Hello,

We are a small firm that services desktop 3D printers. Customers who print their own housings keep asking for a hand press that guides a soldering iron straight down, so that brass threaded inserts melt in square instead of leaning. We would build it to order, about 25 a year, one at a time.

It must hold the customer's own pencil iron: handle 25 mm across above a 28 mm collar, tip 90 mm below the collar's upper edge, 50 to 100 g with its hanging cord. We need 170 mm of travel and 30 N of pressing force. It should take parts up to 150 mm tall, reach thin plates lying on its base, and set inserts up to 80 mm in from a part's edge. An insert should end up within 1 degree of square.

When the hand lets go, the hot tip must rise clear by itself and stay up. The press itself should need no more than 2 N of push anywhere in the travel, because users judge the melt by feel.

It stands loose on an indoor bench, often a crowded one: at most 260 x 160 mm and 350 mm tall without the iron. It gets carried between printers, so keep it under 1.5 kg.

Bought material should stay under 60 euros a press. We have shelves of sound parts from dismantled printers, which cost us nothing. There is no money for dedicated tooling, and one person assembles each press with hand tools.

Regards,
the workshop

# The design

## What the hand and the iron ask for

The user presses with up to 30 N. The worst case is a hand that pushes near the slide while the tip pushes back at the iron. An insert 80 mm in from an edge puts the iron well ahead of the guide. I set it 120 mm ahead of the column's axis, so the guide must hold 30 N × 0.12 m = 3.6 N m.

The second load case is the hand letting go. The arm must rise with a 100 g iron, yet need no more than 2 N of push with a 50 g one.

## A guide that doesn't bind

| Option | At this load | Result |
|---|---|---|
| Plain sleeve on a bar | friction doubles the push at a length of 2 × 0.2 (friction) × 120 mm = 48 mm | even at 96 mm, friction adds half to the push and hides the feel of the melt |
| Miniature ball rail, 12 mm, short block | block 34.7 mm long, rated near 14 N m | chosen |

Stop plugs sit in the end holes of a 250 mm rail, 225 mm apart. Less the 7.5 mm plug and the block, that leaves 182.8 mm, and I use 182. A 200 mm rail would give 133 mm, short of the 170 asked for.

## Lifting the tip

The arm should weigh about 190 g, so 290 g (2.8 N) with the heavy iron. I allow 0.5 N for drag.

| Option | Sized at the limits | Result |
|---|---|---|
| Extension spring | may gain only 0.5 N over 170 mm (3.3 N to lift the heavy iron, 3.8 N for 2 N of push with the light one), or 0.003 N/mm; 3.3 N at the top then means 1,100 mm of stretch | doesn't fit in 350 mm, even if half is initial tension |
| Constant-force spring | fits | one more thing to buy, and hard to trim |
| Counterweight, 1:1 | even force over the whole travel | chosen |

The weight side must reach 290 g plus 51 g for drag. Its block, plate, mount and screws give 74 g, so the ballast needs at least 267 g. A spare 38 mm long NEMA 17 stepper weighs 279 g and costs nothing. It is ballast only: it gets no current, and its shaft drives nothing. Alone it would leave 63 g, or 0.6 N of lift against 0.5 N of drag. Two 12 g washers round its shaft, glued to the motor mount, raise that to 87 g, or 0.85 N.

A weight hanging free would swing and knock, so it gets its own rail on the column's opposite face. The shelves may supply that rail too, but the stock has to be counted: two guides a press, without preload and with gap seals, make 50 a year.

## Column, belt and idlers

The column is 280 mm of 20 x 20 slotted profile. Its slots take rails, foot and top plates without any drilling. At 3.6 N m it bends by about 0.1 degree up to the highest block position (3,600 N mm × 216 mm / (70,000 MPa × 7,400 mm⁴)).

An open GT2 belt, 6 mm wide, joins the two blocks over two idlers. The idlers' axes stand 18 mm either side of the column's axis. With 10 mm bearings, the belt's smooth back then runs 23 mm out, exactly at the blocks' top faces, so both runs stay parallel to the rails. The hanging masses keep the belt taut, so there is no tensioner.

Each idler has two flanged F623 bearings that carry the belt and two more as spacers. With five washers the stack is 18.5 mm long. Bosses of 0.75 mm on the top plates fill the 20 mm between them.

## One clamp for block, belt and arm

The belt lies on the block, a carriage plate goes over it, and the arm bracket over that. Four M3 x 16 screws clamp everything. The plate's groove is 1.2 mm deep for a 1.4 mm belt, so the belt is squeezed.

Washers of 9 mm let each screw pull about 540 N at 10 MPa in the plastic. Friction then holds 4 × 540 N × 0.2 × 12.5 mm = 5.4 N m against the 3.6 needed. That holds for fresh screws; the ABS creeps and eases them. A tongue with 45 degree flanks keys bracket to plate as a reserve, and the plate's holes, drilled to 3.1 mm, bear on the screws: 3,600 N mm / (4 × 12.5 mm) = 72 N each, or 4.4 MPa on 5.5 mm of plate. The motor mount is clamped on the other block the same way, with M3 x 18 screws on spacers.

## Arm and head

The arm is 104 mm of the same profile. Under 30 N at the iron, 92 mm ahead of the bracket, it bends by about 0.015 mm. The screws draw it against solid socket walls, so the 0.4 mm of print play stays on the sides without screws or is shared beside the arm.

The iron lies in an open jaw, held by two reopenable ties that the user adds. The ties only keep it in place: the handle's collar bears on the jaw's underside and takes the pressing force.

## Materials and processes

At 25 a year no mould pays, and milled brackets would eat the 60 euros. The fittings are therefore printed. I choose ABS because it softens near 100 °C, where PLA gives way at about 60 °C, and the iron is close by.

| Piece | Material | Process and what it asks |
|---|---|---|
| Base board | pine | sawn; edges and the sheet's recess routed, pilots drilled |
| Sheet under the tip | aluminium | cut to size, corners filed round; glued in with heat-proof silicone along its edges |
| Column, arm | aluminium 6063-T6 | sawn profile |
| Foot | ABS | printed on its flange, socket upright |
| Top plates | ABS | printed flat; belt pull along the layers |
| Carriage plates | ABS | printed solid in fine layers, holes drilled in a jig |
| Arm bracket | ABS | printed on its back; only the gusset needs support |
| Head sleeve, cradle | ABS | printed separately without support, then glued |
| Motor mount | ABS | printed solid, motor seat on the bed |
| Rails, blocks, belt, bearings, motor, fasteners | – | bought or from the shelves |

## Keeping the iron over the wood

The iron stands 120 mm ahead of the column and 44 mm to its side. On the 215 x 128 mm board the foot is turned, so that the board's length roughly follows the line from column to iron. The iron then comes down 43 mm from the board's end and 47 mm from its nearer long edge. At its lowest, the motor hangs 1.9 mm above the board's top.

## Leads

No lead crosses from the frame to a moving part. The motor's leads are wound round its body and connected to nothing. The iron's cord must hang slack.

## Assembly and service

1. Build both idler stacks between the top plates.
2. With the column lying down, fit slot nuts, foot, rails, stop plugs and top plates.
3. Thread the belt and clamp one end at each block, under the arm bracket at the top and the motor mount at the bottom. Hang the motor, and glue the two washers to its mount, round the shaft and under the looped spare leads.
4. Glue the sheet into the board's recess, then screw the foot to the board.
5. Fit the arm, then the glued head, and tie in the iron.

The same four screws hold bracket and belt. Lay the press down before loosening them, or the arm drops.

## Check against the brief

| Target | Verdict |
|---|---|
| 170 mm travel | met: 182 mm |
| 30 N pressing | met by calculation: 3.6 N m against 5.4 at the fresh clamp and about 14 in the block; if creep takes the friction, the fitted holes carry 72 N a screw |
| Parts 150 mm tall | met: 174 mm under the raised tip |
| Thin plates on the base | met: the tip could go 8 mm below the board's top |
| 80 mm in from an edge | met: about 95 mm from the iron to the foot's flange; the bracket stays above the tip |
| Fits the iron | met: 25 mm jaw; the 28 mm collar clears the sleeve by 0.7 mm |
| Square within 1 degree | to be tested: column and arm give about 0.1; block play and prints add to it, and so does the play in the clamp's holes (about 0.2) once friction is lost; to be measured at the iron under 30 N before release |
| Tip rises by itself | to be tested: about 0.85 N of lift, with the two washers, against 0.5 N of drag |
| At most 2 N of push | to be tested: about 1.35 N with a 100 g iron, 1.85 N with 50 g |
| 260 x 160 x 350 mm | met without the clamp: about 232 x 142 x 313 mm, with the motor's overhang; the clamp may add at most 28 mm to the length and 18 mm to the width |
| Stands loose on the bench | missed: it must be clamped there at work |
| Under 1.5 kg | to be weighed with the clamp: an estimated 1,384 g with washers and sheet leaves 116 g for it |
| 25 a year, no tooling | met: prints, sawn stock and simple drill jigs; one person can assemble it with hand tools, as every joint is screwed, glued or pushed in |
| Under 60 euros | not costed; shelf parts and prints serve it, but the parts list has to be priced before release, with any rails that the shelves lack |

Weak spots:

- **Lift.** The margin is thin, even with the two washers. It needs oiled blocks without preload and with gap seals, and there is no release until lift and push are measured with the washers on. For a heavier iron, up to two more drop over the motor's shaft. Those lie loose: they can slide off when the press is laid down, and must go back on.
- **Stability.** A light press tips easily: 14 N × 60 mm / 290 mm is under 3 N sideways at the head. A base heavy enough to cure that would break the mass limit, so the free hand stays on the board or the work. A knock could still bring down a hot iron: no release until a small removable clamp holds the board to the bench's edge and is tried with a pull at the head. The press then no longer stands loose at work, which misses the brief. Still to be worked out are a clamp within the 116 g that are left, a grip on the board that keeps clear of the work, and whether the workshop accepts clamping at all.
- **Scorching.** With nothing under it, the tip meets the base before the slide meets its stop, and would scorch bare wood. A 60 x 60 x 1 mm aluminium sheet catches it, let in flush with the board so that wider parts don't tilt on it.

The model that follows doesn't have the clamp.

design.py (build123d, millimetres) builds the pieces and their assembly, and ends with product, the parts list, where each made piece names the folder of its shop programs. Its other words: bodies: what moves as one, the first standing still; joins: how the copies of a body hold; joints: a tree, each at 0 in the pose drawn; holds_by: the pair that keeps a setting, or hand, or load; stops: copies that meet at the end of a range; couples: gears, screws, belts and cables; cables: drawn only; order: each copy with the way it comes from, and how far; show: about six seconds of the product at work; carries: the load of its use; yearly: how many are made in a year; spec: the ratings, loads, sizes and flows of such a product; drives: what moves each axis; tools: tool points with their payload. Part 1 of 2:

FILE: design.py
"""Vertical heat-set insert press.

A hand pushes the arm down its ball rail; a soldering iron tied into the cradle melts the insert in.
An open belt over two idlers couples the arm to a spare stepper motor on the opposite rail.
The motor is ballast only: it lifts the hot tip clear when the hand lets go.
"""
import math

from build123d import *


# 20 x 20 profile with 6 mm slots, for M5 slot nuts
PROFILE = 20
PROFILE_R = 1.5
PROFILE_BORE = 4.2
SLOT_W = 6.2
SLOT_LIP = 1.8
SLOT_ROOM = 11
SLOT_KNEE = 3.3
SLOT_DEPTH = 6.1  # no M5 screw reaches deeper than 5, so that each clamps before it can bottom
COLUMN_L = 280
ARM_L = 104
HALF = PROFILE / 2

# Roll-in slot nut with a spring ball, from the profile's face and from its thread
NUT_TOP = -0.5
NUT_BOTTOM = -5
NUT_L = 14
NUT_W = 8
NUT_NECK = 5.8
NUT_SHOULDER = 0.8
NUT_END = 4
NUT_BALL = (3, 6.5)  # diameter, place

# Printed fits
SOCKET_PLAY = 0.4  # all of it opposite the screws, so that each screw clamps through solid wall
SOCKET = PROFILE + SOCKET_PLAY
LEAD_IN = 0.6
EDGE = 0.4
M3_HOLE = 3.4
M3_FITTED = 3.1  # drilled after printing
M5_HOLE = 5.5

# Base board
BOARD_L = 215
BOARD_W = 128
BOARD_T = 12
BOARD_EDGE = 1
FOOT_ON_BOARD = (-60, 9)  # from the board's middle: along the grain, across it
BOARD_TURN = -58  # brings the head over the wood
PILOT_D = 2
PILOT_DEPTH = 10
SHEET = (60, 4, 1)  # catches the hot tip: side, corner radius, thickness
SHEET_PLAY = 0.4

# Foot
FLANGE = 48
FLANGE_T = 4
FLANGE_R = 5
FLANGE_EDGE = 1.5
FLANGE_PITCH = 37
FOOT_W = 30
FOOT_H = 32
FOOT_R = 4.5
FOOT_SCREWS = (11.5, 26.5)  # above the board

# MGN12 rail and MGN12C block
RAIL_L = 250
RAIL_W = 12
RAIL_H = 8
RAIL_PITCH = 25
RAIL_HOLES = 10
RAIL_HOLE = 3.5
RAIL_CBORE = 6
RAIL_CBORE_DEPTH = 4.5
RAIL_SCREWED = (2, 4, 6, 8)  # holes counted from the end where the block stands
RACE_H = 5.7
RACE_R = 1.2
RACE_OUT = 0.3
BLOCK_W = 27
BLOCK_H = 13
BLOCK_GAP = 3
BLOCK_L = 34.7
BLOCK_STEEL = 21.7
BLOCK_PITCH = (15, 20)  # along the rail, across it
BLOCK_THREAD = 3.5
BLOCK_PLAY = 0.04
BLOCK_DATUM = (6.2, 0.2)  # the ground band on one side: its height, and the relief under it
SEAL_T = 1
SEAL_SCREW = (7, 10.3)  # beside the rail's middle, above its base
SEAL_SCREW_D = 1.6
SEAL_SCREW_L = 10
SEAL_THREAD = 4.5
PLUG_D = 7.5
PLUG_H = 3
PLUG_GRIP = 0.4  # its soft stepped stem is squeezed into the counterbore and the hole under it

# GT2 belt, 6 wide
BELT_W = 6
BELT_PITCH = 2
BELT_BACK = 0.65
TOOTH_H = 0.75
TOOTH_W = 1.1
BELT_T = BELT_BACK + TOOTH_H

# Idlers: F623 bearings and M3 washers
BEARING_BORE = 3
BEARING_D = 10
BEARING_W = 4
BEARING_FLANGE = (11.5, 1)
INNER_RING_D = 4.8
M3_WASHER = (3.2, 7, 0.5)
M5_WASHER = (5.3, 10, 1)
STACK = 4 * BEARING_W + 5 * M3_WASHER[2]
IDLER_X = HALF + BLOCK_H - BEARING_D / 2  # both runs of the belt hang parallel to the rails
IDLER_UP = 8  # above the column's end

# Top plate, heights from the column's end
TOP_T = 3
STEM_W = 16
STEM_L = 33
STEM_R = 6
CROWN = 16.5
EAR_R = 4.3
NECK_R = 5
EAR_UNDER = 4.6
TOP_SCREWS = (-10, -26)
NUT_POCKET = (5.8, 1.8)  # across flats, depth
BRIDGE_STEP = 0.15
EAR_BOSS = (6, (PROFILE - STACK) / 2)

# Carriage plate
CARRIAGE_L = 31
CARRIAGE_T = 5.5
CARRIAGE_R = 2
GROOVE_W = BELT_W + 0.6
GROOVE_DEPTH = 1.2  # 0.2 less than the belt, which it squeezes
GROOVE_RIB = (0.8, 0.6)
GROOVE_PINCH = (3, 0.45)  # length, height: nibs on the groove's walls, 0.3 closer than the belt is wide
LEDGE = (2, 3)  # thickness, and how far it reaches down the block's rear side
TONGUE = (7, 1.5)  # width at the root, height; its 45 degree flanks seat without play
TONGUE_FRONT = -11
TONGUE_GAP = 0.2  # over its crest and at its end

# The four screws into each block. On the arm's side the wide washers keep 540 N a screw at 10 MPa in the
# plastic: the faces then hold 5.4 N m, and 30 N at the cradle asks for 3.6.
CLAMP_GRIP = 3  # in the block
CLAMP_SCREW_L = 16
CLAMP_WASHER = (3.2, 9, 0.8)  # ISO 7093
BALLAST_SCREW_L = 18
BALLAST_SPACER = (3.2, 6, 2.5)
TRIM_WASHER = (10.5, 30, 2.5)  # ISO 7093 M10; passes over the motor's pulley and lies on the mount
SEAT_T = CLAMP_SCREW_L - CLAMP_GRIP - CARRIAGE_T - CLAMP_WASHER[2]
UPRIGHT_T = BALLAST_SCREW_L - CLAMP_GRIP - CARRIAGE_T - BALLAST_SPACER[2]

# Arm bracket, from the middle of its face on the carriage plate
SLEEVE = 31
SLEEVE_BACK = 14.5
SLEEVE_FRONT = -28
ARM_UP = 28
ARM_BACK = 7  # the socket's floor
FLOOR_WINDOW = 17  # keeps the arm's side light
CHEEK_T = 5
GUSSET_W = 12
SEAT_W = 10
BRACKET_SCREWS = (2, -18)

# Head, from the middle of the arm's end
HEAD_W = 28
HEAD_DOWN = 15
HEAD_EDGE = 1.5
HEAD_GRIP = 29.5  # the arm's length in the sleeve
HEAD_END = 8
HEAD_SCREWS = (5, 22)
TIE_SLOT = (2, 8)  # for a reopenable cable tie 7.6 wide
TIE_WALL = 1.8
TIE_HEIGHTS = (4.5, -7.5)
KEY = (12, 2.6, 1.4)  # width, length, height
GLUE_GAP = 0.2
CRADLE_W = 25.5
STRAP_T = 6.5
STRAP_L = 31.5
STRAP_R = 3
CRADLE_L = 9.5
CRADLE_DOWN = 12.5
IRON_D = 25
CRADLE_WALL = 2.2
CONE_WASHER = (15, 12.5, 4)  # foot, top, height
SUNK_HEAD = (11.2, 0.5)  # ISO 10642 M5: diameter, and how far it stands out of its cone washer

# NEMA 17 motor, from the middle of its face
MOTOR_W = 42.3
MOTOR_L = 38
MOTOR_PITCH = 31
MOTOR_PILOT = (22, 2)
MOTOR_THREAD = 4.5
SHAFT_D = 5
SHAFT_L = 24
BELL_L = 9
BELL_CORNER = 4
STATOR_CORNER = 5.5
STATOR_ROOM = 36
STATOR_BORE = 22.2
POLES = 8
POLE_W = 3.4
POLE_SHOE = 1.2
MOTOR_BEARING = (16, 5)
TIE_SCREW_L = 30
PULLEY = (9, 6, 11)  # diameter, above the face, length
LEAD_D = 1.5
OUTLET_Z = -33
LEAD_BEND = 6

# JST XH plugs, from the middle of the motor's face
XH_PITCH = 2.5
XH_BODY = (4.8, 7.5, 4.1)  # width beyond the outer contacts, length, thickness
MOTOR_PLUG_AT = (8, 32, -16)
SPARE_PLUG_AT = (9, 25, 14)
SPARE_PLUG_LEAN = 30

# Motor mount, from the middle of its face on the carriage plate
MOUNT_W = 42
MOUNT_TOP = 20.5
MOUNT_EDGE = 2.5
SHELF_T = 5.6
SHELF_CBORE = (6.2, 1.6)
SHELF_ROOT = 2
SHELF_DOWN = 26.5
SHELF_R = 4
MOTOR_OUT = 33

# Places in the product
COLUMN_Z = BOARD_T + FLANGE_T
COLUMN_TOP = COLUMN_Z + COLUMN_L
IDLER_Z = COLUMN_TOP + IDLER_UP
RAIL_Z = BOARD_T + FOOT_H + RAIL_L / 2
PLUG_AT = RAIL_PITCH * (RAIL_HOLES - 1) / 2
ARM_BLOCK_Z = RAIL_Z + PLUG_AT - PLUG_D / 2 - BLOCK_L / 2  # against the upper plug
STROKE = 182
WEIGHT_BLOCK_Z = ARM_BLOCK_Z - STROKE
BLOCK_X = HALF + BLOCK_H
CARRIAGE_X = BLOCK_X + CARRIAGE_T
ARM_X = CARRIAGE_X + SLEEVE / 2
ARM_Z = ARM_BLOCK_Z + ARM_UP
ARM_END = ARM_BACK - ARM_L
IRON_Y = ARM_END - HEAD_END - CRADLE_WALL - IRON_D / 2
MOTOR_AT = Vector(-CARRIAGE_X - MOTOR_OUT, 0, WEIGHT_BLOCK_Z - SHELF_DOWN)

ON_BASE = (Align.CENTER, Align.CENTER, Align.MIN)
UNDER = (Align.CENTER, Align.CENTER, Align.MAX)


def pilot_holes():
    """Where the foot's four screws enter the board."""
    foot = Pos(*FOOT_ON_BOARD) * Rot(0, 0, -BOARD_TURN)
    return [(foot * hole).position for hole in GridLocations(FLANGE_PITCH, FLANGE_PITCH, 2, 2)]


def slot_outline():
    """The corners of the slot in the profile's +x face."""
    floor = SLOT_ROOM / 2 - (SLOT_DEPTH - SLOT_KNEE)
    flank = [(HALF, SLOT_W / 2), (HALF - SLOT_LIP, SLOT_W / 2), (HALF - SLOT_LIP, SLOT_ROOM / 2), (HALF - SLOT_KNEE, SLOT_ROOM / 2), (HALF - SLOT_DEPTH, floor)]
    return [(x, -y) for x, y in flank] + flank[::-1]


def clamped_teeth():
    """The belt's teeth along a carriage plate, from its middle."""
    count = int(CARRIAGE_L / BELT_PITCH)
    return [(k - (count - 1) / 2) * BELT_PITCH for k in range(count)]


def tongue_outline(height):
    """The corners of the tongue, or of its groove: out of the face, along the rail."""
    root = TONGUE[0] / 2
    return [(0, -root), (height, height - root), (height, root - height), (0, root)]


# ---------------------------------------------------------------- sawn pieces


def make_base_board():
    with BuildPart() as board:
        Box(BOARD_L, BOARD_W, BOARD_T, align=ON_BASE)
        chamfer(board.edges().group_by(Axis.Z)[-1], BOARD_EDGE)
        with Locations(*[(p.X, p.Y, BOARD_T) for p in pilot_holes()]):
            Hole(PILOT_D / 2, PILOT_DEPTH)
        # recess for the sheet, right under the iron
        tip = (Pos(*FOOT_ON_BOARD) * Rot(0, 0, -BOARD_TURN) * Pos(ARM_X, IRON_Y)).position
        with BuildSketch(Plane.XY.offset(BOARD_T)):
            with Locations((tip.X, tip.Y)):
                RectangleRounded(SHEET[0] + SHEET_PLAY, SHEET[0] + SHEET_PLAY, SHEET[1])
        extrude(amount=-SHEET[2], mode=Mode.SUBTRACT)
    return board.part


def make_tip_sheet():
    with BuildPart() as sheet:
        with BuildSketch():
            RectangleRounded(SHEET[0], SHEET[0], SHEET[1])
        extrude(amount=SHEET[2])
    return sheet.part


def profile_section():
    with BuildSketch() as section:
        RectangleRounded(PROFILE, PROFILE, PROFILE_R)
        with PolarLocations(0, 4):
            Polygon(*slot_outline()[::-1], align=None, mode=Mode.SUBTRACT)
        Circle(PROFILE_BORE / 2, mode=Mode.SUBTRACT)
    return section.sketch


def make_column():
    section = profile_section()
    with BuildPart() as column:
        extrude(section, COLUMN_L)
    return column.part


def make_arm():
    section = profile_section()
    with BuildPart() as arm:
        extrude(section, ARM_L)
    return arm.part


# -------------------------------------------------------------- printed pieces


def make_foot():
    with BuildPart() as foot:
        with BuildSketch():
            RectangleRounded(FLANGE, FLANGE, FLANGE_R)
        extrude(amount=FLANGE_T)
        fillet(foot.edges().group_by(Axis.Z)[-1], FLANGE_EDGE)
        with BuildSketch():
            RectangleRounded(FOOT_W, FOOT_W, FOOT_R)
        extrude(amount=FOOT_H)
        # socket for 20 x 20 profile; the column stands on the flange
        with Locations((SOCKET_PLAY / 2, SOCKET_PLAY / 2, FLANGE_T)):
            Box(SOCKET, SOCKET, FOOT_H, align=ON_BASE, mode=Mode.SUBTRACT)
        chamfer(foot.faces().sort_by(Axis.Z)[-1].inner_wires()[0].edges(), LEAD_IN)
        with GridLocations(FLANGE_PITCH, FLANGE_PITCH, 2, 2):
            Hole(M3_HOLE / 2)
        # two screws in front and two on the weight's side draw the column into that corner
        for plane, way in ((Plane.XZ, 1), (Plane.YZ, -1)):
            with BuildSketch(plane):
                with Locations(*[(0, z) for z in FOOT_SCREWS]):
                    Circle(M5_HOLE / 2)
            extrude(amount=way * FOOT_W, mode=Mode.SUBTRACT)
    return foot.part


def make_top_plate():
    """Its inner face on z = 0, the column's end at y = 0."""
    run, fall = IDLER_X - STEM_W / 2, CROWN - IDLER_UP
    slope = math.atan2(fall, run) - math.asin(EAR_R / math.hypot(run, fall))
    shoulder = (IDLER_X + EAR_R * math.sin(slope), IDLER_UP + EAR_R * math.cos(slope))
    half = [(STEM_W / 2, -STEM_L), (STEM_W / 2, EAR_UNDER), (IDLER_X, EAR_UNDER), shoulder, (STEM_W / 2, CROWN)]
    ears = [(side * IDLER_X, IDLER_UP) for side in (1, -1)]
    with BuildPart() as plate:
        with BuildSketch() as outline:
            Polygon(*half, *[(-x, y) for x, y in half[::-1]], align=None)
            fillet(outline.vertices().group_by(Axis.Y)[1].sort_by(Axis.X)[1:3], NECK_R)
            fillet(outline.vertices().group_by(Axis.Y)[0], STEM_R)
            with Locations(*ears):
                Circle(EAR_R)
        extrude(amount=TOP_T)
        # bosses close the idler stack up to the column's width
        with Locations(*ears):
            Cylinder(EAR_BOSS[0] / 2, EAR_BOSS[1], align=UNDER)
            Hole(M3_HOLE / 2)
        # takes the axle's head in the front plate, and holds its nut in the rear one
        with BuildSketch(Plane.XY.offset(TOP_T)):
            with Locations(*ears):
                RegularPolygon(NUT_POCKET[0] / 2, 6, major_radius=False, rotation=30)
        extrude(amount=-NUT_POCKET[1], mode=Mode.SUBTRACT)
        # two steps of one layer, so that the pocket's floor prints as straight bridges
        with Locations(*[(x, y, TOP_T - NUT_POCKET[1]) for x, y in ears]):
            Box(NUT_POCKET[0], M3_HOLE - 0.2, BRIDGE_STEP, align=UNDER, mode=Mode.SUBTRACT)
            Box(M3_HOLE, M3_HOLE, 2 * BRIDGE_STEP, align=UNDER, mode=Mode.SUBTRACT)
        with Locations(*[(0, y) for y in TOP_SCREWS]):
            Hole(M5_HOLE / 2)
    return plate.part


def make_carriage_plate():
    """Its face on the block at z = 0, the rail along x, the rear toward -y."""
    teeth = clamped_teeth()
    with BuildPart() as plate:
        with BuildSketch():
            RectangleRounded(CARRIAGE_L, BLOCK_W, CARRIAGE_R)
        extrude(amount=CARRIAGE_T)
        # ledge that squares it on the side of an MGN12C block
        with Locations((0, -BLOCK_W / 2, -LEDGE[1])):
            Box(BLOCK_STEEL, LEDGE[0], LEDGE[1] + CARRIAGE_T, align=(Align.CENTER, Align.MAX, Align.MIN))
        chamfer(plate.edges().group_by(Axis.Z)[0].sort_by(Axis.Y)[-1], LEAD_IN)
        # groove with ribs that fall between the teeth of a GT2 belt, and nibs that keep its end in while the plate is handled
        Box(CARRIAGE_L, GROOVE_W, GROOVE_DEPTH, align=ON_BASE, mode=Mode.SUBTRACT)
        with Locations(*[(x + BELT_PITCH / 2, 0, GROOVE_DEPTH) for x in teeth[:-1]]):
            Box(GROOVE_RIB[0], GROOVE_W, GROOVE_RIB[1], align=UNDER)
        with GridLocations(BLOCK_PITCH[0], GROOVE_W - GROOVE_PINCH[1], 2, 2):
            Box(*GROOVE_PINCH, GROOVE_DEPTH, align=ON_BASE)
        # groove for the tongue of the arm bracket or the motor mount
        with BuildSketch(Plane.XZ.offset(TONGUE_FRONT - TONGUE_GAP)):
            Polygon(*[(along, CARRIAGE_T - out) for out, along in tongue_outline(TONGUE[1] + TONGUE_GAP)], align=None)
        extrude(amount=BLOCK_W, dir=(0, -1, 0), mode=Mode.SUBTRACT)
        # MGN12C pattern; the fitted holes bear on the screws right at the block's face, so that these are in shear
        with GridLocations(*BLOCK_PITCH, 2, 2):
            Hole(M3_FITTED / 2)
    return plate.part


def make_arm_bracket():
    """Its face on the carriage plate at x = 0, the block's middle at the origin."""
    low, under = -CARRIAGE_L / 2, ARM_UP - SLEEVE / 2
    with BuildPart() as bracket:
        with BuildSketch(Plane.XZ.offset(-SLEEVE_BACK)):
            with Locations((SLEEVE / 2, ARM_UP)):
                Rectangle(SLEEVE, SLEEVE)
        extrude(amount=SLEEVE_BACK - SLEEVE_FRONT)
        # cheek on the carriage plate, and the gusset under the sleeve
        with BuildSketch(Plane.YZ):
            Polygon((-SLEEVE_BACK, low), (SLEEVE_BACK, low), (SLEEVE_BACK, under), (SLEEVE_FRONT, under), align=None)
        extrude(amount=CHEEK_T)
        with BuildSketch(Plane.XZ):
            Polygon((CHEEK_T, low), (SLEEVE, under), (CHEEK_T, under), align=None)
        extrude(amount=GUSSET_W / 2, both=True)
        # tongue that keys it to the carriage plate
        with BuildSketch(Plane.XZ.offset(-SLEEVE_BACK)):
            Polygon(*[(-out, along) for out, along in tongue_outline(TONGUE[1])], align=None)
        extrude(amount=SLEEVE_BACK - TONGUE_FRONT, dir=(0, -1, 0))
        # seats for four M3 x 16 and their wide washers on the MGN12C pattern
        with BuildSketch(Plane.YZ):
            with GridLocations(0, BLOCK_PITCH[0], 1, 2):
                Rectangle(2 * SLEEVE_BACK, SEAT_W)
        extrude(amount=SEAT_T)
        with Locations(Plane.YZ.offset(SEAT_T)):
            with GridLocations(*BLOCK_PITCH[::-1], 2, 2):
                Hole(M3_FITTED / 2, SEAT_T)
                Cylinder((CLAMP_WASHER[1] + LEAD_IN) / 2, SLEEVE, align=ON_BASE, mode=Mode.SUBTRACT)
        # socket for 20 x 20 profile; the arm stops on its floor
        with BuildSketch(Plane.XZ.offset(-ARM_BACK)):
            with Locations((SLEEVE / 2, ARM_UP - SOCKET_PLAY / 2)):
                Rectangle(SOCKET, SOCKET)
        extrude(amount=ARM_BACK - SLEEVE_FRONT, mode=Mode.SUBTRACT)
        chamfer(bracket.faces().sort_by(Axis.Y)[0].inner_wires()[0].edges(), LEAD_IN)
        with Locations(*[Plane((SLEEVE / 2, y, ARM_UP + SLEEVE / 2)) for y in BRACKET_SCREWS]):
            Hole(M5_HOLE / 2, SLEEVE / 2)
        with BuildSketch(Plane.XZ.offset(-SLEEVE_BACK)):
            with Locations((SLEEVE / 2, ARM_UP)):
                RectangleRounded(FLOOR_WINDOW, FLOOR_WINDOW, PROFILE_R)
        extrude(amount=SLEEVE_BACK - ARM_BACK, mode=Mode.SUBTRACT)
    return bracket.part


def make_head_sleeve():
    """A trough round the arm's end, which is at the origin; the cradle's strap is its lid."""
    with BuildPart() as sleeve:
        with Locations((0, -HEAD_END, -HEAD_DOWN)):
            Box(HEAD_W, HEAD_END + HEAD_GRIP, HEAD_DOWN + HALF, align=(Align.CENTER, Align.MIN, Align.MIN))
        chamfer(sleeve.edges().filter_by(Axis.Y).group_by(Axis.Z)[0], HEAD_EDGE)
        with Locations((SOCKET_PLAY / 2, 0, HALF - SOCKET)):  # for 20 x 20 profile
            Box(SOCKET, HEAD_GRIP, SOCKET, align=(Align.CENTER, Align.MIN, Align.MIN), mode=Mode.SUBTRACT)
        mouth = sleeve.edges().group_by(Axis.Y)[-1]
        chamfer([e for e in mouth if abs(e.center().X) < HALF + LEAD_IN and e.center().Z > -HALF - LEAD_IN], LEAD_IN)
        # passages for the two wide ties that hold the iron; together they span 20 of the jaw's height, and can't shift in them
        with Locations(*[(0, TIE_WALL + TIE_SLOT[0] / 2 - HEAD_END, z) for z in TIE_HEIGHTS]):
            Box(HEAD_W, *TIE_SLOT, mode=Mode.SUBTRACT)
        # notch that locates the cradle for gluing
        with Locations((0, 0, HALF)):
            Box(KEY[0] + 2 * GLUE_GAP, KEY[1] + 2 * GLUE_GAP, KEY[2] + GLUE_GAP, align=(Align.CENTER, Align.MAX, Align.MAX), mode=Mode.SUBTRACT)
        with BuildSketch(Plane.YZ):
            with Locations(*[(y, 0) for y in HEAD_SCREWS]):
                Circle(M5_HOLE / 2)
        extrude(amount=-HEAD_W, mode=Mode.SUBTRACT)
    return sleeve.part


def make_cradle():
    """A strap on top of the arm and a hollow jaw for the iron's handle; the arm's end at the origin.

    The iron is tied in with the collar of its handle against the jaw's underside, which takes the pressing force.
    """
    front, top = -HEAD_END - CRADLE_L, HALF + STRAP_T
    with BuildPart() as cradle:
        with BuildSketch(Plane.YZ):
            Polygon((front, -CRADLE_DOWN), (-HEAD_END, -CRADLE_DOWN), (-HEAD_END, HALF), (STRAP_L, HALF), (STRAP_L, top), (front, top), align=None)
        extrude(amount=CRADLE_W / 2, both=True)
        fillet(cradle.edges().filter_by(Axis.Z).group_by(Axis.Y)[-1], STRAP_R)
        with Locations((0, -GLUE_GAP, HALF)):  # key into the sleeve's notch
            Box(*KEY, align=(Align.CENTER, Align.MAX, Align.MAX))
        with Locations((0, IRON_Y - ARM_END, 0)):
            Hole(IRON_D / 2)
        with Locations(*[(0, y, 0) for y in HEAD_SCREWS]):
            Hole(M5_HOLE / 2)
    return cradle.part


def make_motor_mount():
    """Its face on the carriage plate at x = 0, the block's middle at the origin."""
    with BuildPart() as mount:
        with Locations((0, 0, -SHELF_DOWN)):
            Box(UPRIGHT_T, MOUNT_W, SHELF_DOWN + MOUNT_TOP, align=(Align.MAX, Align.CENTER, Align.MIN))
            Box(MOTOR_OUT + MOUNT_W / 2, MOUNT_W, SHELF_T, align=(Align.MAX, Align.CENTER, Align.MIN))
        fillet(mount.edges().filter_by(Axis.Z).group_by(Axis.X)[0], SHELF_R)
        fillet(mount.edges().filter_by(Axis.Y).group_by(Axis.Z)[1].sort_by(Axis.X)[-1], SHELF_ROOT)
        chamfer(mount.edges().filter_by(Axis.Y).group_by(Axis.Z)[-1].sort_by(Axis.X)[0], MOUNT_EDGE)
        fillet(mount.edges().filter_by(Axis.X).group_by(Axis.Z)[-1], CARRIAGE_R)
        # tongue that keys it to the carriage plate
        with BuildSketch(Plane.XZ.offset(-BLOCK_W / 2)):
            Polygon(*tongue_outline(TONGUE[1]), align=None)
        extrude(amount=BLOCK_W / 2 - TONGUE_FRONT, dir=(0, -1, 0))
        with Locations((-MOTOR_OUT, 0, SHELF_T - SHELF_DOWN)):  # NEMA 17 face
            Hole((MOTOR_PILOT[0] + LEAD_IN) / 2)
            with GridLocations(MOTOR_PITCH, MOTOR_PITCH, 2, 2):
                CounterBoreHole(M3_HOLE / 2, SHELF_CBORE[0] / 2, SHELF_CBORE[1])
        with Locations(Plane.YZ):  # MGN12C pattern
            with GridLocations(*BLOCK_PITCH[::-1], 2, 2):
                Hole(M3_HOLE / 2, UPRIGHT_T)
    return mount.part


# ------------------------------------------------------- ball rails (bought)
# The rail's base lies on z = 0, and it runs along x.


def rail_holes():
    return [PLUG_AT - k * RAIL_PITCH for k in range(RAIL_HOLES)]


def rail_section(play=0.0):
    with BuildSketch(Plane.YZ) as section:
        with Locations((0, RAIL_H / 2)):
            Rectangle(RAIL_W + 2 * play, RAIL_H + 2 * play)
        chamfer(section.vertices(), EDGE)
        with Locations(*[(side * (RAIL_W / 2 + RACE_OUT), RACE_H) for side in (1, -1)]):
            Circle(RACE_R - play, mode=Mode.SUBTRACT)
    return section.sketch


def make_rail():
    section = rail_section()
    with BuildPart() as rail:
        extrude(section, RAIL_L / 2, both=True)
        with Locations(*[(x, 0, RAIL_H) for x in rail_holes()]):
            CounterBoreHole(RAIL_HOLE / 2, RAIL_CBORE / 2, RAIL_CBORE_DEPTH)
    return rail.part


def make_block():
    way = rail_section(BLOCK_PLAY)
    with BuildPart() as block:
        with Locations((0, 0, BLOCK_GAP)):
            Box(BLOCK_STEEL, BLOCK_W, BLOCK_H - BLOCK_GAP, align=ON_BASE)
        chamfer(block.edges().filter_by(Axis.X), EDGE)
        with Locations((0, -BLOCK_W / 2, BLOCK_H - BLOCK_DATUM[0])):
            Box(BLOCK_STEEL, 2 * BLOCK_DATUM[1], BLOCK_H, align=UNDER, mode=Mode.SUBTRACT)
        extrude(way, BLOCK_L, both=True, mode=Mode.SUBTRACT)
        with Locations((0, 0, BLOCK_H)):
            with GridLocations(*BLOCK_PITCH, 2, 2):
                Hole(3 / 2, BLOCK_THREAD)
        with Locations(*[Plane((end * BLOCK_STEEL / 2, side * SEAL_SCREW[0], SEAL_SCREW[1]), z_dir=(end, 0, 0)) for end in (1, -1) for side in (1, -1)]):
            Hole(SEAL_SCREW_D / 2, SEAL_THREAD)
    return block.part


def make_block_end_cap():
    """Turns the balls round; its gap seal stands clear of the rail, and adds no drag."""
    way = rail_section(2 * BLOCK_PLAY)
    with BuildPart() as cap:
        for start, end, less in ((BLOCK_STEEL / 2, BLOCK_L / 2 - SEAL_T, EDGE), (BLOCK_L / 2 - SEAL_T, BLOCK_L / 2, LEAD_IN)):
            with BuildSketch(Plane.YZ.offset(start)):
                with Locations((0, (BLOCK_GAP + BLOCK_H) / 2)):
                    RectangleRounded(BLOCK_W - 2 * less, BLOCK_H - BLOCK_GAP - 2 * less, LEAD_IN)
            extrude(amount=end - start)
        extrude(way, BLOCK_L, both=True, mode=Mode.SUBTRACT)
        with Locations(*[Plane((BLOCK_L / 2, side * SEAL_SCREW[0], SEAL_SCREW[1]), z_dir=(1, 0, 0)) for side in (1, -1)]):
            Hole(SEAL_SCREW_D / 2 + 0.1)
    return cap.part


def make_seal_screw():
    with BuildPart() as screw:
        Cylinder(3.2 / 2, 1.2, align=ON_BASE)
        fillet(screw.edges().sort_by(Axis.Z)[-1], 0.9)
        with Locations((0, 0, 1.2)):
            Box(1.6, 0.4, 0.6, align=UNDER, mode=Mode.SUBTRACT)
            Box(0.4, 1.6, 0.6, align=UNDER, mode=Mode.SUBTRACT)
        Cylinder(SEAL_SCREW_D / 2, SEAL_SCREW_L, align=UNDER)
    return screw.part


def make_stop_plug():
    with BuildPart() as plug:
        Cylinder(PLUG_D / 2, PLUG_H, align=ON_BASE)
        fillet(plug.edges().sort_by(Axis.Z)[-1], PLUG_H / 2)
        Cylinder((RAIL_CBORE + PLUG_GRIP) / 2, RAIL_CBORE_DEPTH - EDGE, align=UNDER)
        Cylinder((RAIL_HOLE + PLUG_GRIP) / 2, RAIL_H, align=UNDER)
        chamfer(plug.edges().sort_by(Axis.Z)[0], EDGE)
    return plug.part


# -------------------------------------------------- belt and idlers (bought)


def belt_teeth():
    """A place for each tooth's root, y outward: up the arm's run, over the idlers, down the weight's."""
    radius = BEARING_D / 2 + BELT_BACK
    rise, span = IDLER_Z - ARM_BLOCK_Z, 2 * IDLER_X
    drop = IDLER_Z - WEIGHT_BLOCK_Z
    bend = math.pi / 2 * radius
    between = rise + 2 * bend + span + drop
    pitch = between / round(between / BELT_PITCH)
    spare = len(clamped_teeth()) // 2
    places = []
    for k in range(-spare, round(between / BELT_PITCH) + spare + 1):
        s = k * pitch - rise
        first, across, second = min(max(s, 0), bend), min(max(s - bend, 0), span), min(max(s - bend - span, 0), bend)
        straight = s - first - across - second
        angle = math.degrees((first + second) / radius)
        places.append(Pos(IDLER_X - across, 0) * Rot(0, 0, angle - 90) * Pos(-straight, radius))
    return places


def make_belt():
    """GT2, smooth side on the idlers and the blocks; the origin lies between the idlers' axes."""
    ends = [z - CARRIAGE_L / 2 - IDLER_Z for z in (ARM_BLOCK_Z, WEIGHT_BLOCK_Z)]
    with BuildPart() as belt:
        with BuildSketch(Plane.XZ) as side:
            for radius, mode in ((BEARING_D / 2 + BELT_BACK, Mode.ADD), (BEARING_D / 2, Mode.SUBTRACT)):
                with Locations((0, radius)):
                    RectangleRounded(2 * (IDLER_X + radius), 2 * COLUMN_L, radius, align=(Align.CENTER, Align.MAX), mode=mode)
            for end, align in zip(ends, (Align.MIN, Align.MAX)):
                with Locations((0, end)):
                    Rectangle(FLANGE, 2 * COLUMN_L, align=(align, Align.MAX), mode=Mode.SUBTRACT)
            with Locations(*[place * Pos(0, TOOTH_H - TOOTH_W / 2) for place in belt_teeth()]):
                Circle(TOOTH_W / 2)
        extrude(amount=BELT_W / 2, both=True)
    return belt.part


def make_bearing_inner_ring():
    with BuildPart() as ring:
        Cylinder(INNER_RING_D / 2, BEARING_W, align=ON_BASE)
        Hole(BEARING_BORE / 2)
    return ring.part


def make_bearing_outer_ring():
    """With its balls and shields; the flange at z = 0. The shields lie back, so that a washer bears on the inner ring only."""
    with BuildPart() as ring:
        Cylinder(BEARING_D / 2, BEARING_W, align=ON_BASE)
        Cylinder(BEARING_FLANGE[0] / 2, BEARING_FLANGE[1], align=ON_BASE)
        with Locations((0, 0, 0), (0, 0, BEARING_W)):
            Cylinder(BEARING_D / 2 - 0.8, 2 * 0.3, mode=Mode.SUBTRACT)
        Hole(INNER_RING_D / 2 + 0.02)
    return ring.part


def make_spacer_bearing():
    outer = make_bearing_outer_ring()
    with BuildPart() as bearing:
        add(outer)
        Cylinder(INNER_RING_D / 2 + 0.1, BEARING_W, align=ON_BASE)
        Hole(BEARING_BORE / 2)
    return bearing.part


# ------------------------------------------------- ballast motor (bought)
# Its face lies on z = 0, shaft up. The inside is that of any hybrid stepper


def motor_section(corner):
    with BuildSketch() as section:
        Rectangle(MOTOR_W, MOTOR_W)
        chamfer(section.vertices(), corner)
        with GridLocations(MOTOR_PITCH, MOTOR_PITCH, 2, 2):
            Circle(3 / 2, mode=Mode.SUBTRACT)
    return section.sketch


def make_motor_front_housing():
    section = motor_section(BELL_CORNER)
    with BuildPart() as housing:
        extrude(section, -BELL_L)
        Cylinder(MOTOR_PILOT[0] / 2, MOTOR_PILOT[1], align=ON_BASE)
        chamfer(housing.edges().sort_by(Axis.Z)[-1], EDGE)
        with Locations((0, 0, -MOTOR_BEARING[1])):
            Cylinder(STATOR_ROOM / 2, BELL_L, align=UNDER, mode=Mode.SUBTRACT)
        Cylinder(MOTOR_BEARING[0] / 2, BELL_L, align=UNDER, mode=Mode.SUBTRACT)
        Hole(SHAFT_D / 2 + 1)
    return housing.part


def make_motor_stator():
    section = motor_section(STATOR_CORNER)
    with BuildPart() as stator:
        with BuildSketch(Plane.XY.offset(-BELL_L)):
            add(section)
            Circle(STATOR_ROOM / 2, mode=Mode.SUBTRACT)
            Circle(STATOR_BORE / 2 + POLE_SHOE)
            with PolarLocations(STATOR_BORE / 2, POLES, 180 / POLES):
                Rectangle(STATOR_ROOM - STATOR_BORE, 2, mode=Mode.SUBTRACT)
            with PolarLocations(STATOR_BORE / 2, POLES):
                Rectangle((STATOR_ROOM - STATOR_BORE) / 2 + 1, POLE_W, align=(Align.MIN, Align.CENTER))
            Circle(STATOR_BORE / 2, mode=Mode.SUBTRACT)
        extrude(amount=2 * BELL_L - MOTOR_L)
    return stator.part


def make_motor_winding():
    """One coil, round the pole on +x."""
    stack, build = MOTOR_L - 2 * BELL_L, 3
    with BuildPart() as coil:
        with BuildSketch(Plane.YZ.offset(STATOR_BORE / 2 + POLE_SHOE)):
            with Locations((0, -MOTOR_L / 2)):
                RectangleRounded(POLE_W + 2 * build, stack + 2 * build, build)
                Rectangle(POLE_W, stack, mode=Mode.SUBTRACT)
        extrude(amount=4.5)
    return coil.part


def make_motor_rear_housing():
    section = motor_section(BELL_CORNER)
    with BuildPart() as housing:
        with BuildSketch(Plane.XY.offset(-MOTOR_L)):
            add(section)
        extrude(amount=BELL_L)
        with Locations((0, 0, BELL_L / 2 - MOTOR_L)):
            Cylinder(STATOR_ROOM / 2, BELL_L, align=ON_BASE, mode=Mode.SUBTRACT)
        with Locations((0, 0, 1 - MOTOR_L)):
            Cylinder(MOTOR_BEARING[0] / 2, BELL_L, align=ON_BASE, mode=Mode.SUBTRACT)
        with Locations((0, 0, -MOTOR_L)):
            with GridLocations(MOTOR_PITCH, MOTOR_PITCH, 2, 2):
                Cylinder(3, 3, align=ON_BASE, mode=Mode.SUBTRACT)
        with Locations((MOTOR_W / 2, 0, OUTLET_Z)):  # the leads' outlet
            Box(10, 12, 3, mode=Mode.SUBTRACT)
    return housing.part


def make_motor_rotor():
    """The shaft, and a magnet between two cores."""
    core = (MOTOR_L - 2 * BELL_L - 2) / 2
    with BuildPart() as rotor:
        with Locations((0, 0, SHAFT_L)):
            Cylinder(SHAFT_D / 2, SHAFT_L + MOTOR_L - 1.5, align=UNDER)
        chamfer(rotor.edges().sort_by(Axis.Z)[-1], EDGE)
        with Locations((0, 0, -MOTOR_L / 2)):
            Cylinder(STATOR_BORE / 2 - 2, 2)
        with Locations((0, 0, -BELL_L), (0, 0, BELL_L + core - MOTOR_L)):
            Cylinder(STATOR_BORE / 2 - 0.1, core, align=UNDER)
    return rotor.part


def make_motor_bearing():
    with BuildPart() as bearing:
        Cylinder(MOTOR_BEARING[0] / 2, MOTOR_BEARING[1], align=ON_BASE)
        Hole(SHAFT_D / 2)
    return bearing.part


def make_motor_pulley():
    """Pressed on the shaft and left from the motor's first use."""
    with BuildPart() as pulley:
        Cylinder(PULLEY[0] / 2 - LEAD_IN, PULLEY[2], align=ON_BASE)
        with PolarLocations(PULLEY[0] / 2 - LEAD_IN, 12):
            Hole(TOOTH_W / 2)
        Cylinder(PULLEY[0] / 2, 3, align=ON_BASE)
        with Locations((0, 0, PULLEY[2])):
            Cylinder(PULLEY[0] / 2, 1, align=UNDER)
        Hole(SHAFT_D / 2)
    return pulley.part


def make_lead_plug(ways):
    """JST XH housing; the leads enter from -y."""
    row, (rim, length, thickness) = (ways - 1) * XH_PITCH, XH_BODY
    with BuildPart() as plug:
        Box(row + rim, length, thickness)
        with Locations((0, 0, thickness / 2)):  # polarising ribs
            with GridLocations(row, 0, 2, 1):
                Box(1, length, LEAD_IN, align=ON_BASE)
        with Locations((0, -length / 2, 0)):
            with GridLocations(XH_PITCH, 0, ways, 1):
                Box(2, length, 3, mode=Mode.SUBTRACT)
    return plug.part


# ------------------------------------------------------- fasteners (bought)


def make_cap_screw(length):
    """ISO 4762 M3."""
    with BuildPart() as screw:
        Cylinder(5.5 / 2, 3, align=ON_BASE)
        chamfer(screw.edges().sort_by(Axis.Z)[-1], 0.25)
        Cylinder(3 / 2, length, align=UNDER)
        chamfer(screw.edges().sort_by(Axis.Z)[0], 0.35)
        with BuildSketch(Plane.XY.offset(3)):
            RegularPolygon(2.5 / 2, 6, major_radius=False)
        extrude(amount=-1.6, mode=Mode.SUBTRACT)
    return screw.part


def make_button_screw(length):
    """ISO 7380 M5."""
    with BuildPart() as screw:
        with BuildSketch(Plane.XZ):
            with BuildLine():
                Polyline((2.1, 2.75), (0, 2.75), (0, -length), (1.9, -length), (2.5, 0.6 - length), (2.5, 0), (4.75, 0), (4.75, 0.4))
                RadiusArc((4.75, 0.4), (2.1, 2.75), -5)
            make_face()
        revolve(axis=Axis.Z)
        with BuildSketch(Plane.XY.offset(2.75)):
            RegularPolygon(3 / 2, 6, major_radius=False)
        extrude(amount=-1.7, mode=Mode.SUBTRACT)
    return screw.part


def make_countersunk_screw(length):
    """ISO 10642 M5."""
    with BuildPart() as screw:
        with BuildSketch(Plane.XZ):
            Polygon((0, 0), (0, -length), (2, -length), (2.5, 0.5 - length), (2.5, -3.1), (SUNK_HEAD[0] / 2, 0), align=None)
        revolve(axis=Axis.Z)
        with BuildSketch():
            RegularPolygon(3 / 2, 6, major_radius=False)
        extrude(amount=-2.2, mode=Mode.SUBTRACT)
    return screw.part


def make_tapping_screw(length):
    """Pan head, 2.9."""
    with BuildPart() as screw:
        with BuildSketch(Plane.XZ):
            with BuildLine():
                Polyline((1.8, 2.4), (0, 2.4), (0, -length), (0.3, -length), (1.45, 2.3 - length), (1.45, 0), (2.75, 0), (2.75, 1.3))
                RadiusArc((2.75, 1.3), (1.8, 2.4), -1.3)
            make_face()
        revolve(axis=Axis.Z)
        with Locations((0, 0, 2.4)):
            Box(3, 0.7, 1.4, align=UNDER, mode=Mode.SUBTRACT)
            Box(0.7, 3, 1.4, align=UNDER, mode=Mode.SUBTRACT)
    return screw.part


def make_washer(bore, outside, thickness):
    with BuildPart() as washer:
        Cylinder(outside / 2, thickness, align=ON_BASE)
        Hole(bore / 2)
    return washer.part


def make_cone_washer():
    """Finishing washer for an ISO 10642 M5 head."""
    foot, top, height = CONE_WASHER
    bore, mouth = M5_WASHER[0] / 2, SUNK_HEAD[0] / 2 - SUNK_HEAD[1]
    with BuildPart() as washer:
        with BuildSketch(Plane.XZ):
            Polygon((bore, 0), (foot / 2, 0), (foot / 2, 1), (top / 2, height), (mouth, height), (bore, height - mouth + bore), align=None)
        revolve(axis=Axis.Z)
    return washer.part


def make_nut():
    """ISO 4032 M3."""
    with BuildPart() as nut:
        with BuildSketch():
            RegularPolygon(5.5 / 2, 6, major_radius=False)
            Circle(3 / 2, mode=Mode.SUBTRACT)
        extrude(amount=2.4)
    return nut.part


def make_slot_nut(d):
    """Roll-in nut for a 6 mm slot along x; the profile's face is z = 0.

    Its ball presses on the slot's floor and keeps the nut where it is put, in any attitude."""
    half = [(NUT_NECK / 2, NUT_TOP), (NUT_NECK / 2, -SLOT_LIP), (NUT_W / 2, -SLOT_LIP), (NUT_W / 2, -SLOT_LIP - NUT_SHOULDER)]
    outline = half[::-1] + [(-y, z) for y, z in half]
    with BuildPart() as nut:
        with BuildSketch(Plane.YZ.offset(-NUT_END)):
            with BuildLine():
                Polyline(*outline)
                ThreePointArc(outline[-1], (0, NUT_BOTTOM), outline[0])
            make_face()
        extrude(amount=NUT_L, dir=(1, 0, 0))
        with Locations((NUT_BALL[1], 0, NUT_BALL[0] / 2 - SLOT_DEPTH)):
            Sphere(NUT_BALL[0] / 2)
        Hole(d / 2)
    return nut.part


# ------------------------------------------------------------------- places


def facing(origin, out, along):
    """A place with z pointing out of a face and x along its slot."""
    return Location(Plane(origin, x_dir=along, z_dir=out))


def lifted(places, height):
    return [place * Pos(0, 0, height) for place in places]


UP, DOWN, RIGHT, LEFT, REAR, FRONT = (0, 0, 1), (0, 0, -1), (1, 0, 0), (-1, 0, 0), (0, 1, 0), (0, -1, 0)


def on_column(out, z, along=UP):
    return facing(Vector(out) * HALF + Vector(0, 0, z), out, along)


def on_arm(out, y, along=REAR):
    return facing(Vector(out) * HALF + Vector(ARM_X, y, ARM_Z), out, along)

# each pair: the arm's side, then the weight's
rails = [on_column(RIGHT, RAIL_Z), on_column(LEFT, RAIL_Z, DOWN)]
blocks = [on_column(RIGHT, ARM_BLOCK_Z), on_column(LEFT, WEIGHT_BLOCK_Z)]
carriage_plates = lifted([on_column(RIGHT, ARM_BLOCK_Z), on_column(LEFT, WEIGHT_BLOCK_Z, DOWN)], BLOCK_H)
idlers = [facing((side * IDLER_X, 0, IDLER_Z), FRONT, RIGHT) for side in (1, -1)]
end_caps = [block * Rot(0, 0, turn) for block in blocks for turn in (0, 180)]
seal_screws = [cap * Pos(BLOCK_L / 2, side * SEAL_SCREW[0], SEAL_SCREW[1]) * Rot(0, 90, 0) for cap in end_caps for side in (1, -1)]
plugs = [on_column(out, RAIL_Z + end * PLUG_AT) for out in (RIGHT, LEFT) for end in (1, -1)]
rail_slots = [rail * Pos(rail_holes()[k], 0, 0) for rail in rails for k in RAIL_SCREWED]
clamp_holes, ballast_holes = [[plate * hole * Pos(0, 0, CARRIAGE_T + seat) for hole in GridLocations(*BLOCK_PITCH, 2, 2)]
                              for plate, seat in zip(carriage_plates, (SEAT_T, UPRIGHT_T))]
flange_holes = [Pos(0, 0, COLUMN_Z) * hole for hole in GridLocations(FLANGE_PITCH, FLANGE_PITCH, 2, 2)]

foot_slots = [on_column(out, BOARD_T + z) for out in (FRONT, LEFT) for z in FOOT_SCREWS]
top_slots = [on_column(out, COLUMN_TOP + z, DOWN) for out in (FRONT, REAR) for z in TOP_SCREWS]
bracket_slots = [on_arm(UP, y, FRONT) for y in BRACKET_SCREWS]
sleeve_slots = [on_arm(LEFT, ARM_END + y) for y in HEAD_SCREWS]
strap_slots = [on_arm(UP, ARM_END + y) for y in HEAD_SCREWS]
top_washers = lifted(top_slots, TOP_T)
sleeve_washers = lifted(sleeve_slots, HEAD_W / 2 - HALF)
m5_heads = lifted(foot_slots, FOOT_W / 2 - HALF) + lifted(sleeve_washers, M5_WASHER[2])

# an idler's stack, front to rear: washer, spacer bearing, washer, running bearing, washer, and the same mirrored
STEP = BEARING_W + M3_WASHER[2]
stack_washers = [idler * Pos(0, 0, k * STEP - M3_WASHER[2] / 2) for idler in idlers for k in (2, 1, 0, -1, -2)]
running = [idler * Rot(turn, 0, 0) * Pos(0, 0, M3_WASHER[2] / 2 - STEP) for idler in idlers for turn in (180, 0)]
spacers = [idler * Rot(turn, 0, 0) * Pos(0, 0, M3_WASHER[2] / 2 + STEP) for idler in idlers for turn in (0, 180)]
AXLE_SEAT = HALF + TOP_T - NUT_POCKET[1]

motor = Pos(MOTOR_AT)
motor_holes = [motor * hole for hole in GridLocations(MOTOR_PITCH, MOTOR_PITCH, 2, 2)]
motor_plug = facing(MOTOR_PLUG_AT, REAR, UP)
spare_plug = Pos(SPARE_PLUG_AT) * Rot(0, -SPARE_PLUG_LEAN, 0)
head = Pos(ARM_X, ARM_END, ARM_Z)

if __name__ == "__main__":
    top_plate, carriage_plate = make_top_plate(), make_carriage_plate()
    rail, block, end_cap, seal_screw, stop_plug = make_rail(), make_block(), make_block_end_cap(), make_seal_screw(), make_stop_plug()
    inner_ring, outer_ring, spacer_bearing = make_bearing_inner_ring(), make_bearing_outer_ring(), make_spacer_bearing()
    winding, motor_bearing, tie_screw = make_motor_winding(), make_motor_bearing(), make_cap_screw(TIE_SCREW_L)
    m3_short, m3_axle = make_cap_screw(8), make_cap_screw(25)
    m3_clamp, m3_ballast = make_cap_screw(CLAMP_SCREW_L), make_cap_screw(BALLAST_SCREW_L)
    m5_short_button, m5_button = make_button_screw(8), make_button_screw(10)
    m5_countersunk, tapping_screw = make_countersunk_screw(16), make_tapping_screw(13)
    m3_washer, m5_washer, cone_washer = make_washer(*M3_WASHER), make_washer(*M5_WASHER), make_cone_washer()
    clamp_washer, ballast_spacer, trim_washer = make_washer(*CLAMP_WASHER), make_washer(*BALLAST_SPACER), make_washer(*TRIM_WASHER)
    m3_nut, m3_slot_nut, m5_slot_nut = make_nut(), make_slot_nut(3), make_slot_nut(5)

    assembly = Compound(children=[
        Rot(0, 0, BOARD_TURN) * Pos(-FOOT_ON_BOARD[0], -FOOT_ON_BOARD[1]) * make_base_board(),  # Base board-1
        Pos(ARM_X, IRON_Y, BOARD_T - SHEET[2]) * Rot(0, 0, BOARD_TURN) * make_tip_sheet(),  # Tip sheet-1
        Pos(0, 0, BOARD_T) * make_foot(),  # Foot-1
        Pos(0, 0, COLUMN_Z) * make_column(),  # Column-1
        on_column(FRONT, COLUMN_TOP, RIGHT) * top_plate,  # Top plate-1
        on_column(REAR, COLUMN_TOP, LEFT) * top_plate,  # Top plate-2
        *[place * rail for place in rails],  # Rail
        *[place * block for place in blocks],  # Block
        *[place * end_cap for place in end_caps],  # Block end cap
        *[place * seal_screw for place in seal_screws],  # Seal screw
        *[place * stop_plug for place in lifted(plugs, RAIL_H)],  # Stop plug
        *[place * carriage_plate for place in carriage_plates],  # Carriage plate
        Pos(0, 0, IDLER_Z) * make_belt(),  # Belt-1
        *[place * inner_ring for place in running],  # Idler inner ring
        *[place * outer_ring for place in running],  # Idler outer ring
        *[place * spacer_bearing for place in spacers],  # Spacer bearing
        *[place * m3_washer for place in stack_washers],  # Washer M3
        *[place * m3_axle for place in lifted(idlers, AXLE_SEAT)],  # Axle screw
        *[place * Rot(180, 0, 30) * m3_nut for place in lifted(idlers, -AXLE_SEAT)],  # Axle nut
        Pos(CARRIAGE_X, 0, ARM_BLOCK_Z) * make_arm_bracket(),  # Arm bracket-1
        facing((ARM_X, ARM_BACK, ARM_Z), FRONT, RIGHT) * make_arm(),  # Arm-1
        head * make_head_sleeve(),  # Head sleeve-1
        head * make_cradle(),  # Cradle-1
        Pos(-CARRIAGE_X, 0, WEIGHT_BLOCK_Z) * make_motor_mount(),  # Motor mount-1
        motor * make_motor_front_housing(),  # Motor front housing-1
        motor * make_motor_stator(),  # Motor stator-1
        *[motor * pole * winding for pole in PolarLocations(0, POLES)],  # Motor winding
        motor * make_motor_rear_housing(),  # Motor rear housing-1
        motor * make_motor_rotor(),  # Motor rotor-1
        *[motor * Pos(0, 0, z) * motor_bearing for z in (-MOTOR_BEARING[1], 1 - MOTOR_L)],  # Motor bearing
        *[place * Rot(180, 0, 0) * tie_screw for place in lifted(motor_holes, 3 - MOTOR_L)],  # Motor tie screw
        motor * Pos(0, 0, PULLEY[1]) * make_motor_pulley(),  # Motor pulley-1
        motor * motor_plug * make_lead_plug(4),  # Motor plug-1
        motor * spare_plug * make_lead_plug(3),  # Spare plug-1
        *[place * m3_short for place in lifted(motor_holes, SHELF_T - SHELF_CBORE[1])],  # Motor screw
        *[place * m3_short for place in lifted(rail_slots, RAIL_H - RAIL_CBORE_DEPTH)],  # Rail screw
        *[place * m3_slot_nut for place in rail_slots],  # Slot nut M3
        *[place * clamp_washer for place in clamp_holes],  # Clamp washer
        *[place * m3_clamp for place in lifted(clamp_holes, CLAMP_WASHER[2])],  # Clamp screw
        *[place * ballast_spacer for place in ballast_holes],  # Ballast spacer
        *[place * m3_ballast for place in lifted(ballast_holes, BALLAST_SPACER[2])],  # Ballast screw
        *[motor * Pos(0, 0, SHELF_T + k * TRIM_WASHER[2]) * trim_washer for k in (0, 1)],  # Trim washer
        *[place * m5_slot_nut for place in foot_slots + top_slots + bracket_slots + sleeve_slots + strap_slots],  # Slot nut M5
        *[place * m5_washer for place in top_washers + sleeve_washers],  # Washer M5
        *[place * m5_button for place in m5_heads],  # Button screw
        *[place * m5_short_button for place in lifted(top_washers, M5_WASHER[2])],  # Top screw
        *[place * m5_button for place in lifted(bracket_slots, SLEEVE / 2 - HALF)],  # Bracket screw
        *[place * cone_washer for place in lifted(strap_slots, STRAP_T)],  # Cone washer
        *[place * m5_countersunk for place in lifted(strap_slots, STRAP_T + CONE_WASHER[2] + SUNK_HEAD[1])],  # Strap screw
        *[place * tapping_screw for place in flange_holes[1:]],  # Foot screw
        flange_holes[0] * tapping_screw,  # Black foot screw-1
    ])


def copies(name, first, last=None):
    return [f"{name}-{k}" for k in range(first, (last or first) + 1)]


def tapped(d, pitch, places, top, bottom):
    return [{"male": False, "d": d, "pitch": pitch, "from": [x, y, top], "to": [x, y, bottom]} for x, y in places]


def corners(along, across):
    return [(hole.position.X, hole.position.Y) for hole in GridLocations(along, across, 2, 2)]


def printed(folder):
    return {"folder": folder, "material": "ABS", "finish": "black plastic"}


def put(names, way=None, travel=30, **more):
    step = {"put": [names] if isinstance(names, str) else names, **more}
    return {**step, "from": way, "travel": travel} if way else step


def pairs(name, first, ways, travel=20):
    """Two copies from each of the ways, numbered on from first."""
    return [put(copies(name, first + 2 * k, first + 2 * k + 1), way, travel) for k, way in enumerate(ways)]


def guide(side):
    return [f"Rail-{side}", *carriage(side)]


def carriage(side):
    return [f"Block-{side}", *copies("Block end cap", 2 * side - 1, 2 * side), *copies("Seal screw", 4 * side - 3, 4 * side)]


def lead(colour, points, plug, across, start):
    """A lead that sets out along start, passes the points and ends in one way of its plug; all from the motor's face."""
    mouth, contact = [(plug * Pos(across, y, 0)).position for y in (-XH_BODY[1] / 2 - 1.5, -1.5)]
    points = [*map(Vector, points), mouth, contact]
    chords = [(b - a).normalized() for a, b in zip(points, points[1:])]
    ways = [Vector(start), *[(a + b).normalized() for a, b in zip(chords, chords[1:-1])], chords[-1], chords[-1]]
    return {"d": LEAD_D, "finish": f"{colour} plastic", "through": [["weight", list(MOTOR_AT + p), list(way)] for p, way in zip(points, ways)]}


def motor_lead(k, colour, turns):
    """Out of the rear housing, loosely round the body, and into the plug behind it."""
    across, steps = (k - 1.5) * XH_PITCH, 8 * turns + 5
    points = [(MOTOR_W / 2 - 2, across, OUTLET_Z), (MOTOR_W / 2 + LEAD_BEND, across - LEAD_BEND - 1, OUTLET_Z + 1)]
    for n in range(1, steps + 1):
        angle = -n * math.pi / 4
        radius = MOTOR_W / 2 + (3.5, 7.4)[n % 2] + (3 - k) * LEAD_D / 2
        z = OUTLET_Z + 6 + 15 * n / steps + 4 * math.sin(1.6 * angle + 2 * k)
        points.append((radius * math.cos(angle), radius * math.sin(angle), z))
    return lead(colour, points, motor_plug, across, RIGHT)


def spare_lead(k, colour, loop):
    """A left-over lead that lies looped on the mount; its cut end is tucked behind the motor"""
    return lead(colour, loop, spare_plug, (k - 1) * XH_PITCH, UP)


def paid_out_belt():
    """The belt's run from the idler down to the arm's clamp, which grows with the stroke."""
    x = BLOCK_X + BELT_T / 2
    return {"d": BELT_T, "finish": "black rubber", "through": [["frame", [x, 0, IDLER_Z], DOWN], ["arm", [x, 0, ARM_BLOCK_Z + CARRIAGE_L / 2], DOWN]]}


def lowered(depth):
    """The arm that far down, and the idlers as the belt has turned them."""
    turn = math.degrees(depth / (BEARING_D / 2))
    return {"press": depth, "arm idler": turn, "weight idler": turn}


GUIDE = "linear guide MGN12: rail 250 with one MGN12C block, no preload, gap seals, oiled"
IDLER = "flanged ball bearing F623ZZ 3 x 10 x 4"
STEPPER = "stepper motor NEMA 17, 38 long, with pulley and leads (spare, as ballast)"
seal_threads = [{"male": False, "d": SEAL_SCREW_D, "pitch": 0.35, "from": [end * BLOCK_STEEL / 2, side * SEAL_SCREW[0], SEAL_SCREW[1]],
                 "to": [end * (BLOCK_STEEL / 2 - SEAL_THREAD), side * SEAL_SCREW[0], SEAL_SCREW[1]]} for end in (1, -1) for side in (1, -1)]
stepper = ["Motor front housing-1", "Motor stator-1", *copies("Motor winding", 1, POLES), "Motor rear housing-1", "Motor rotor-1",
           *copies("Motor bearing", 1, 2), *copies("Motor tie screw", 1, 4), "Motor pulley-1"]

product = {
    "name": "Vertical heat-set insert press",
    "yearly": 25,
    "pieces": {
        "Base board": {"folder": "base_board", "material": "pine", "finish": "pine"},
        "Column": {"folder": "column", "material": "aluminium 6063-T6", "finish": "aluminium"},
        "Arm": {"folder": "arm", "material": "aluminium 6063-T6", "finish": "aluminium"},
        "Tip sheet": {"folder": "tip_sheet", "material": "aluminium 6061-T6", "finish": "aluminium"},
        "Foot": printed("foot"),
        "Top plate": printed("top_plate"),
        "Carriage plate": printed("carriage_plate"),
        "Arm bracket": printed("arm_bracket"),
        "Head sleeve": printed("head_sleeve"),
        "Cradle": printed("cradle"),
        "Motor mount": printed("motor_mount"),
        "Rail": {"bought": GUIDE, "material": "bearing steel 100Cr6", "finish": "steel", "grams": 162},
        "Block": {"bought": GUIDE, "material": "bearing steel 100Cr6", "finish": "steel", "grams": 30,
                  "threads": tapped(3, 0.5, corners(*BLOCK_PITCH), BLOCK_H, BLOCK_H - BLOCK_THREAD) + seal_threads},
        "Block end cap": {"bought": GUIDE, "material": "acetal (POM)", "finish": "black plastic", "grams": 1.6},
        "Seal screw": {"bought": GUIDE, "material": "stainless steel 304", "finish": "steel", "grams": 0.2,
                       "threads": [{"male": True, "d": SEAL_SCREW_D, "pitch": 0.35, "from": [0, 0, 0], "to": [0, 0, -SEAL_SCREW_L]}]},
        "Stop plug": {"bought": "stop plug for MGN12 rail", "material": "TPE", "finish": "#c0281e plastic", "grams": 0.3},
        "Belt": {"bought": "open timing belt GT2, 6 wide, glass cords", "material": "rubber CR", "finish": "black rubber", "grams": 3},
        "Idler inner ring": {"bought": IDLER, "material": "bearing steel 100Cr6", "finish": "steel", "grams": 0.35},
        "Idler outer ring": {"bought": IDLER, "material": "bearing steel 100Cr6", "finish": "steel", "grams": 1.45},
        "Spacer bearing": {"bought": IDLER + ", as a spacer", "material": "bearing steel 100Cr6", "finish": "steel", "grams": 1.8},
        "Motor front housing": {"bought": STEPPER, "material": "aluminium A380", "finish": "black paint", "grams": 30,
                                "threads": tapped(3, 0.5, corners(MOTOR_PITCH, MOTOR_PITCH), 0, -MOTOR_THREAD)},
        "Motor stator": {"bought": STEPPER, "material": "electrical steel M400-50A", "finish": "black paint", "grams": 110},
        "Motor winding": {"bought": STEPPER, "material": "copper", "finish": "copper", "grams": 4},
        "Motor rear housing": {"bought": STEPPER, "material": "aluminium A380", "finish": "black paint", "grams": 26},
        "Motor rotor": {"bought": STEPPER, "material": "stainless steel 303", "finish": "steel", "grams": 60},
        "Motor bearing": {"bought": STEPPER, "material": "bearing steel 100Cr6", "finish": "steel", "grams": 5},
        "Motor tie screw": {"bought": STEPPER, "material": "bolt steel 23MnB4", "finish": "zinc steel", "grams": 2},
        "Motor pulley": {"bought": STEPPER, "material": "sintered steel", "finish": "blackened steel", "grams": 3},
        "Motor plug": {"bought": "plug housing JST XH, 4 ways", "material": "PA6", "finish": "white plastic", "grams": 0.5},
        "Spare plug": {"bought": "plug housing JST XH, 3 ways", "material": "PA6", "finish": "white plastic", "grams": 0.4},
        "Slot nut M3": {"bought": "roll-in T-slot nut M3 with spring ball for slot 6", "material": "mild steel S235", "finish": "zinc steel", "grams": 2.8,
                        "threads": tapped(3, 0.5, [(0, 0)], NUT_TOP, NUT_BOTTOM)},
        "Slot nut M5": {"bought": "roll-in T-slot nut M5 with spring ball for slot 6", "material": "mild steel S235", "finish": "zinc steel", "grams": 2.4,
                        "threads": tapped(5, 0.8, [(0, 0)], NUT_TOP, NUT_BOTTOM)},
        "Cone washer": {"bought": "finishing washer M5, countersunk, 15 x 4", "material": "aluminium 6061-T6", "finish": "aluminium", "grams": 1.3},
        "Clamp washer": {"bought": "large washer M3, ISO 7093, 3.2 x 9 x 0.8", "material": "mild steel S235", "finish": "zinc steel", "grams": 0.35},
        "Ballast spacer": {"bought": "spacer washer M3, 3.2 x 6 x 2.5", "material": "mild steel S235", "finish": "zinc steel", "grams": 0.4},
        "Trim washer": {"bought": "large washer M10, ISO 7093, 10.5 x 30 x 2.5", "material": "mild steel S235", "finish": "zinc steel", "grams": 12},
        "Washer M3": {"bought": "ISO7089 M3"},
        "Washer M5": {"bought": "ISO7089 M5", "finish": "blackened steel"},
        "Axle screw": {"bought": "ISO4762 M3x25", "finish": "blackened steel"},
        "Axle nut": {"bought": "ISO4032 M3"},
        "Motor screw": {"bought": "ISO4762 M3x8", "finish": "blackened steel"},
        "Rail screw": {"bought": "ISO4762 M3x8"},
        "Clamp screw": {"bought": "ISO4762 M3x16"},
        "Ballast screw": {"bought": "ISO4762 M3x18", "finish": "blackened steel"},
        "Top screw": {"bought": "ISO7380 M5x8", "finish": "blackened steel"},
        "Button screw": {"bought": "ISO7380 M5x10", "finish": "blackened steel"},
        "Bracket screw": {"bought": "ISO7380 M5x10", "finish": "blackened steel"},
        "Strap screw": {"bought": "ISO10642 M5x16", "finish": "stainless steel"},
        "Foot screw": {"bought": "TAPPING 2.9x13"},
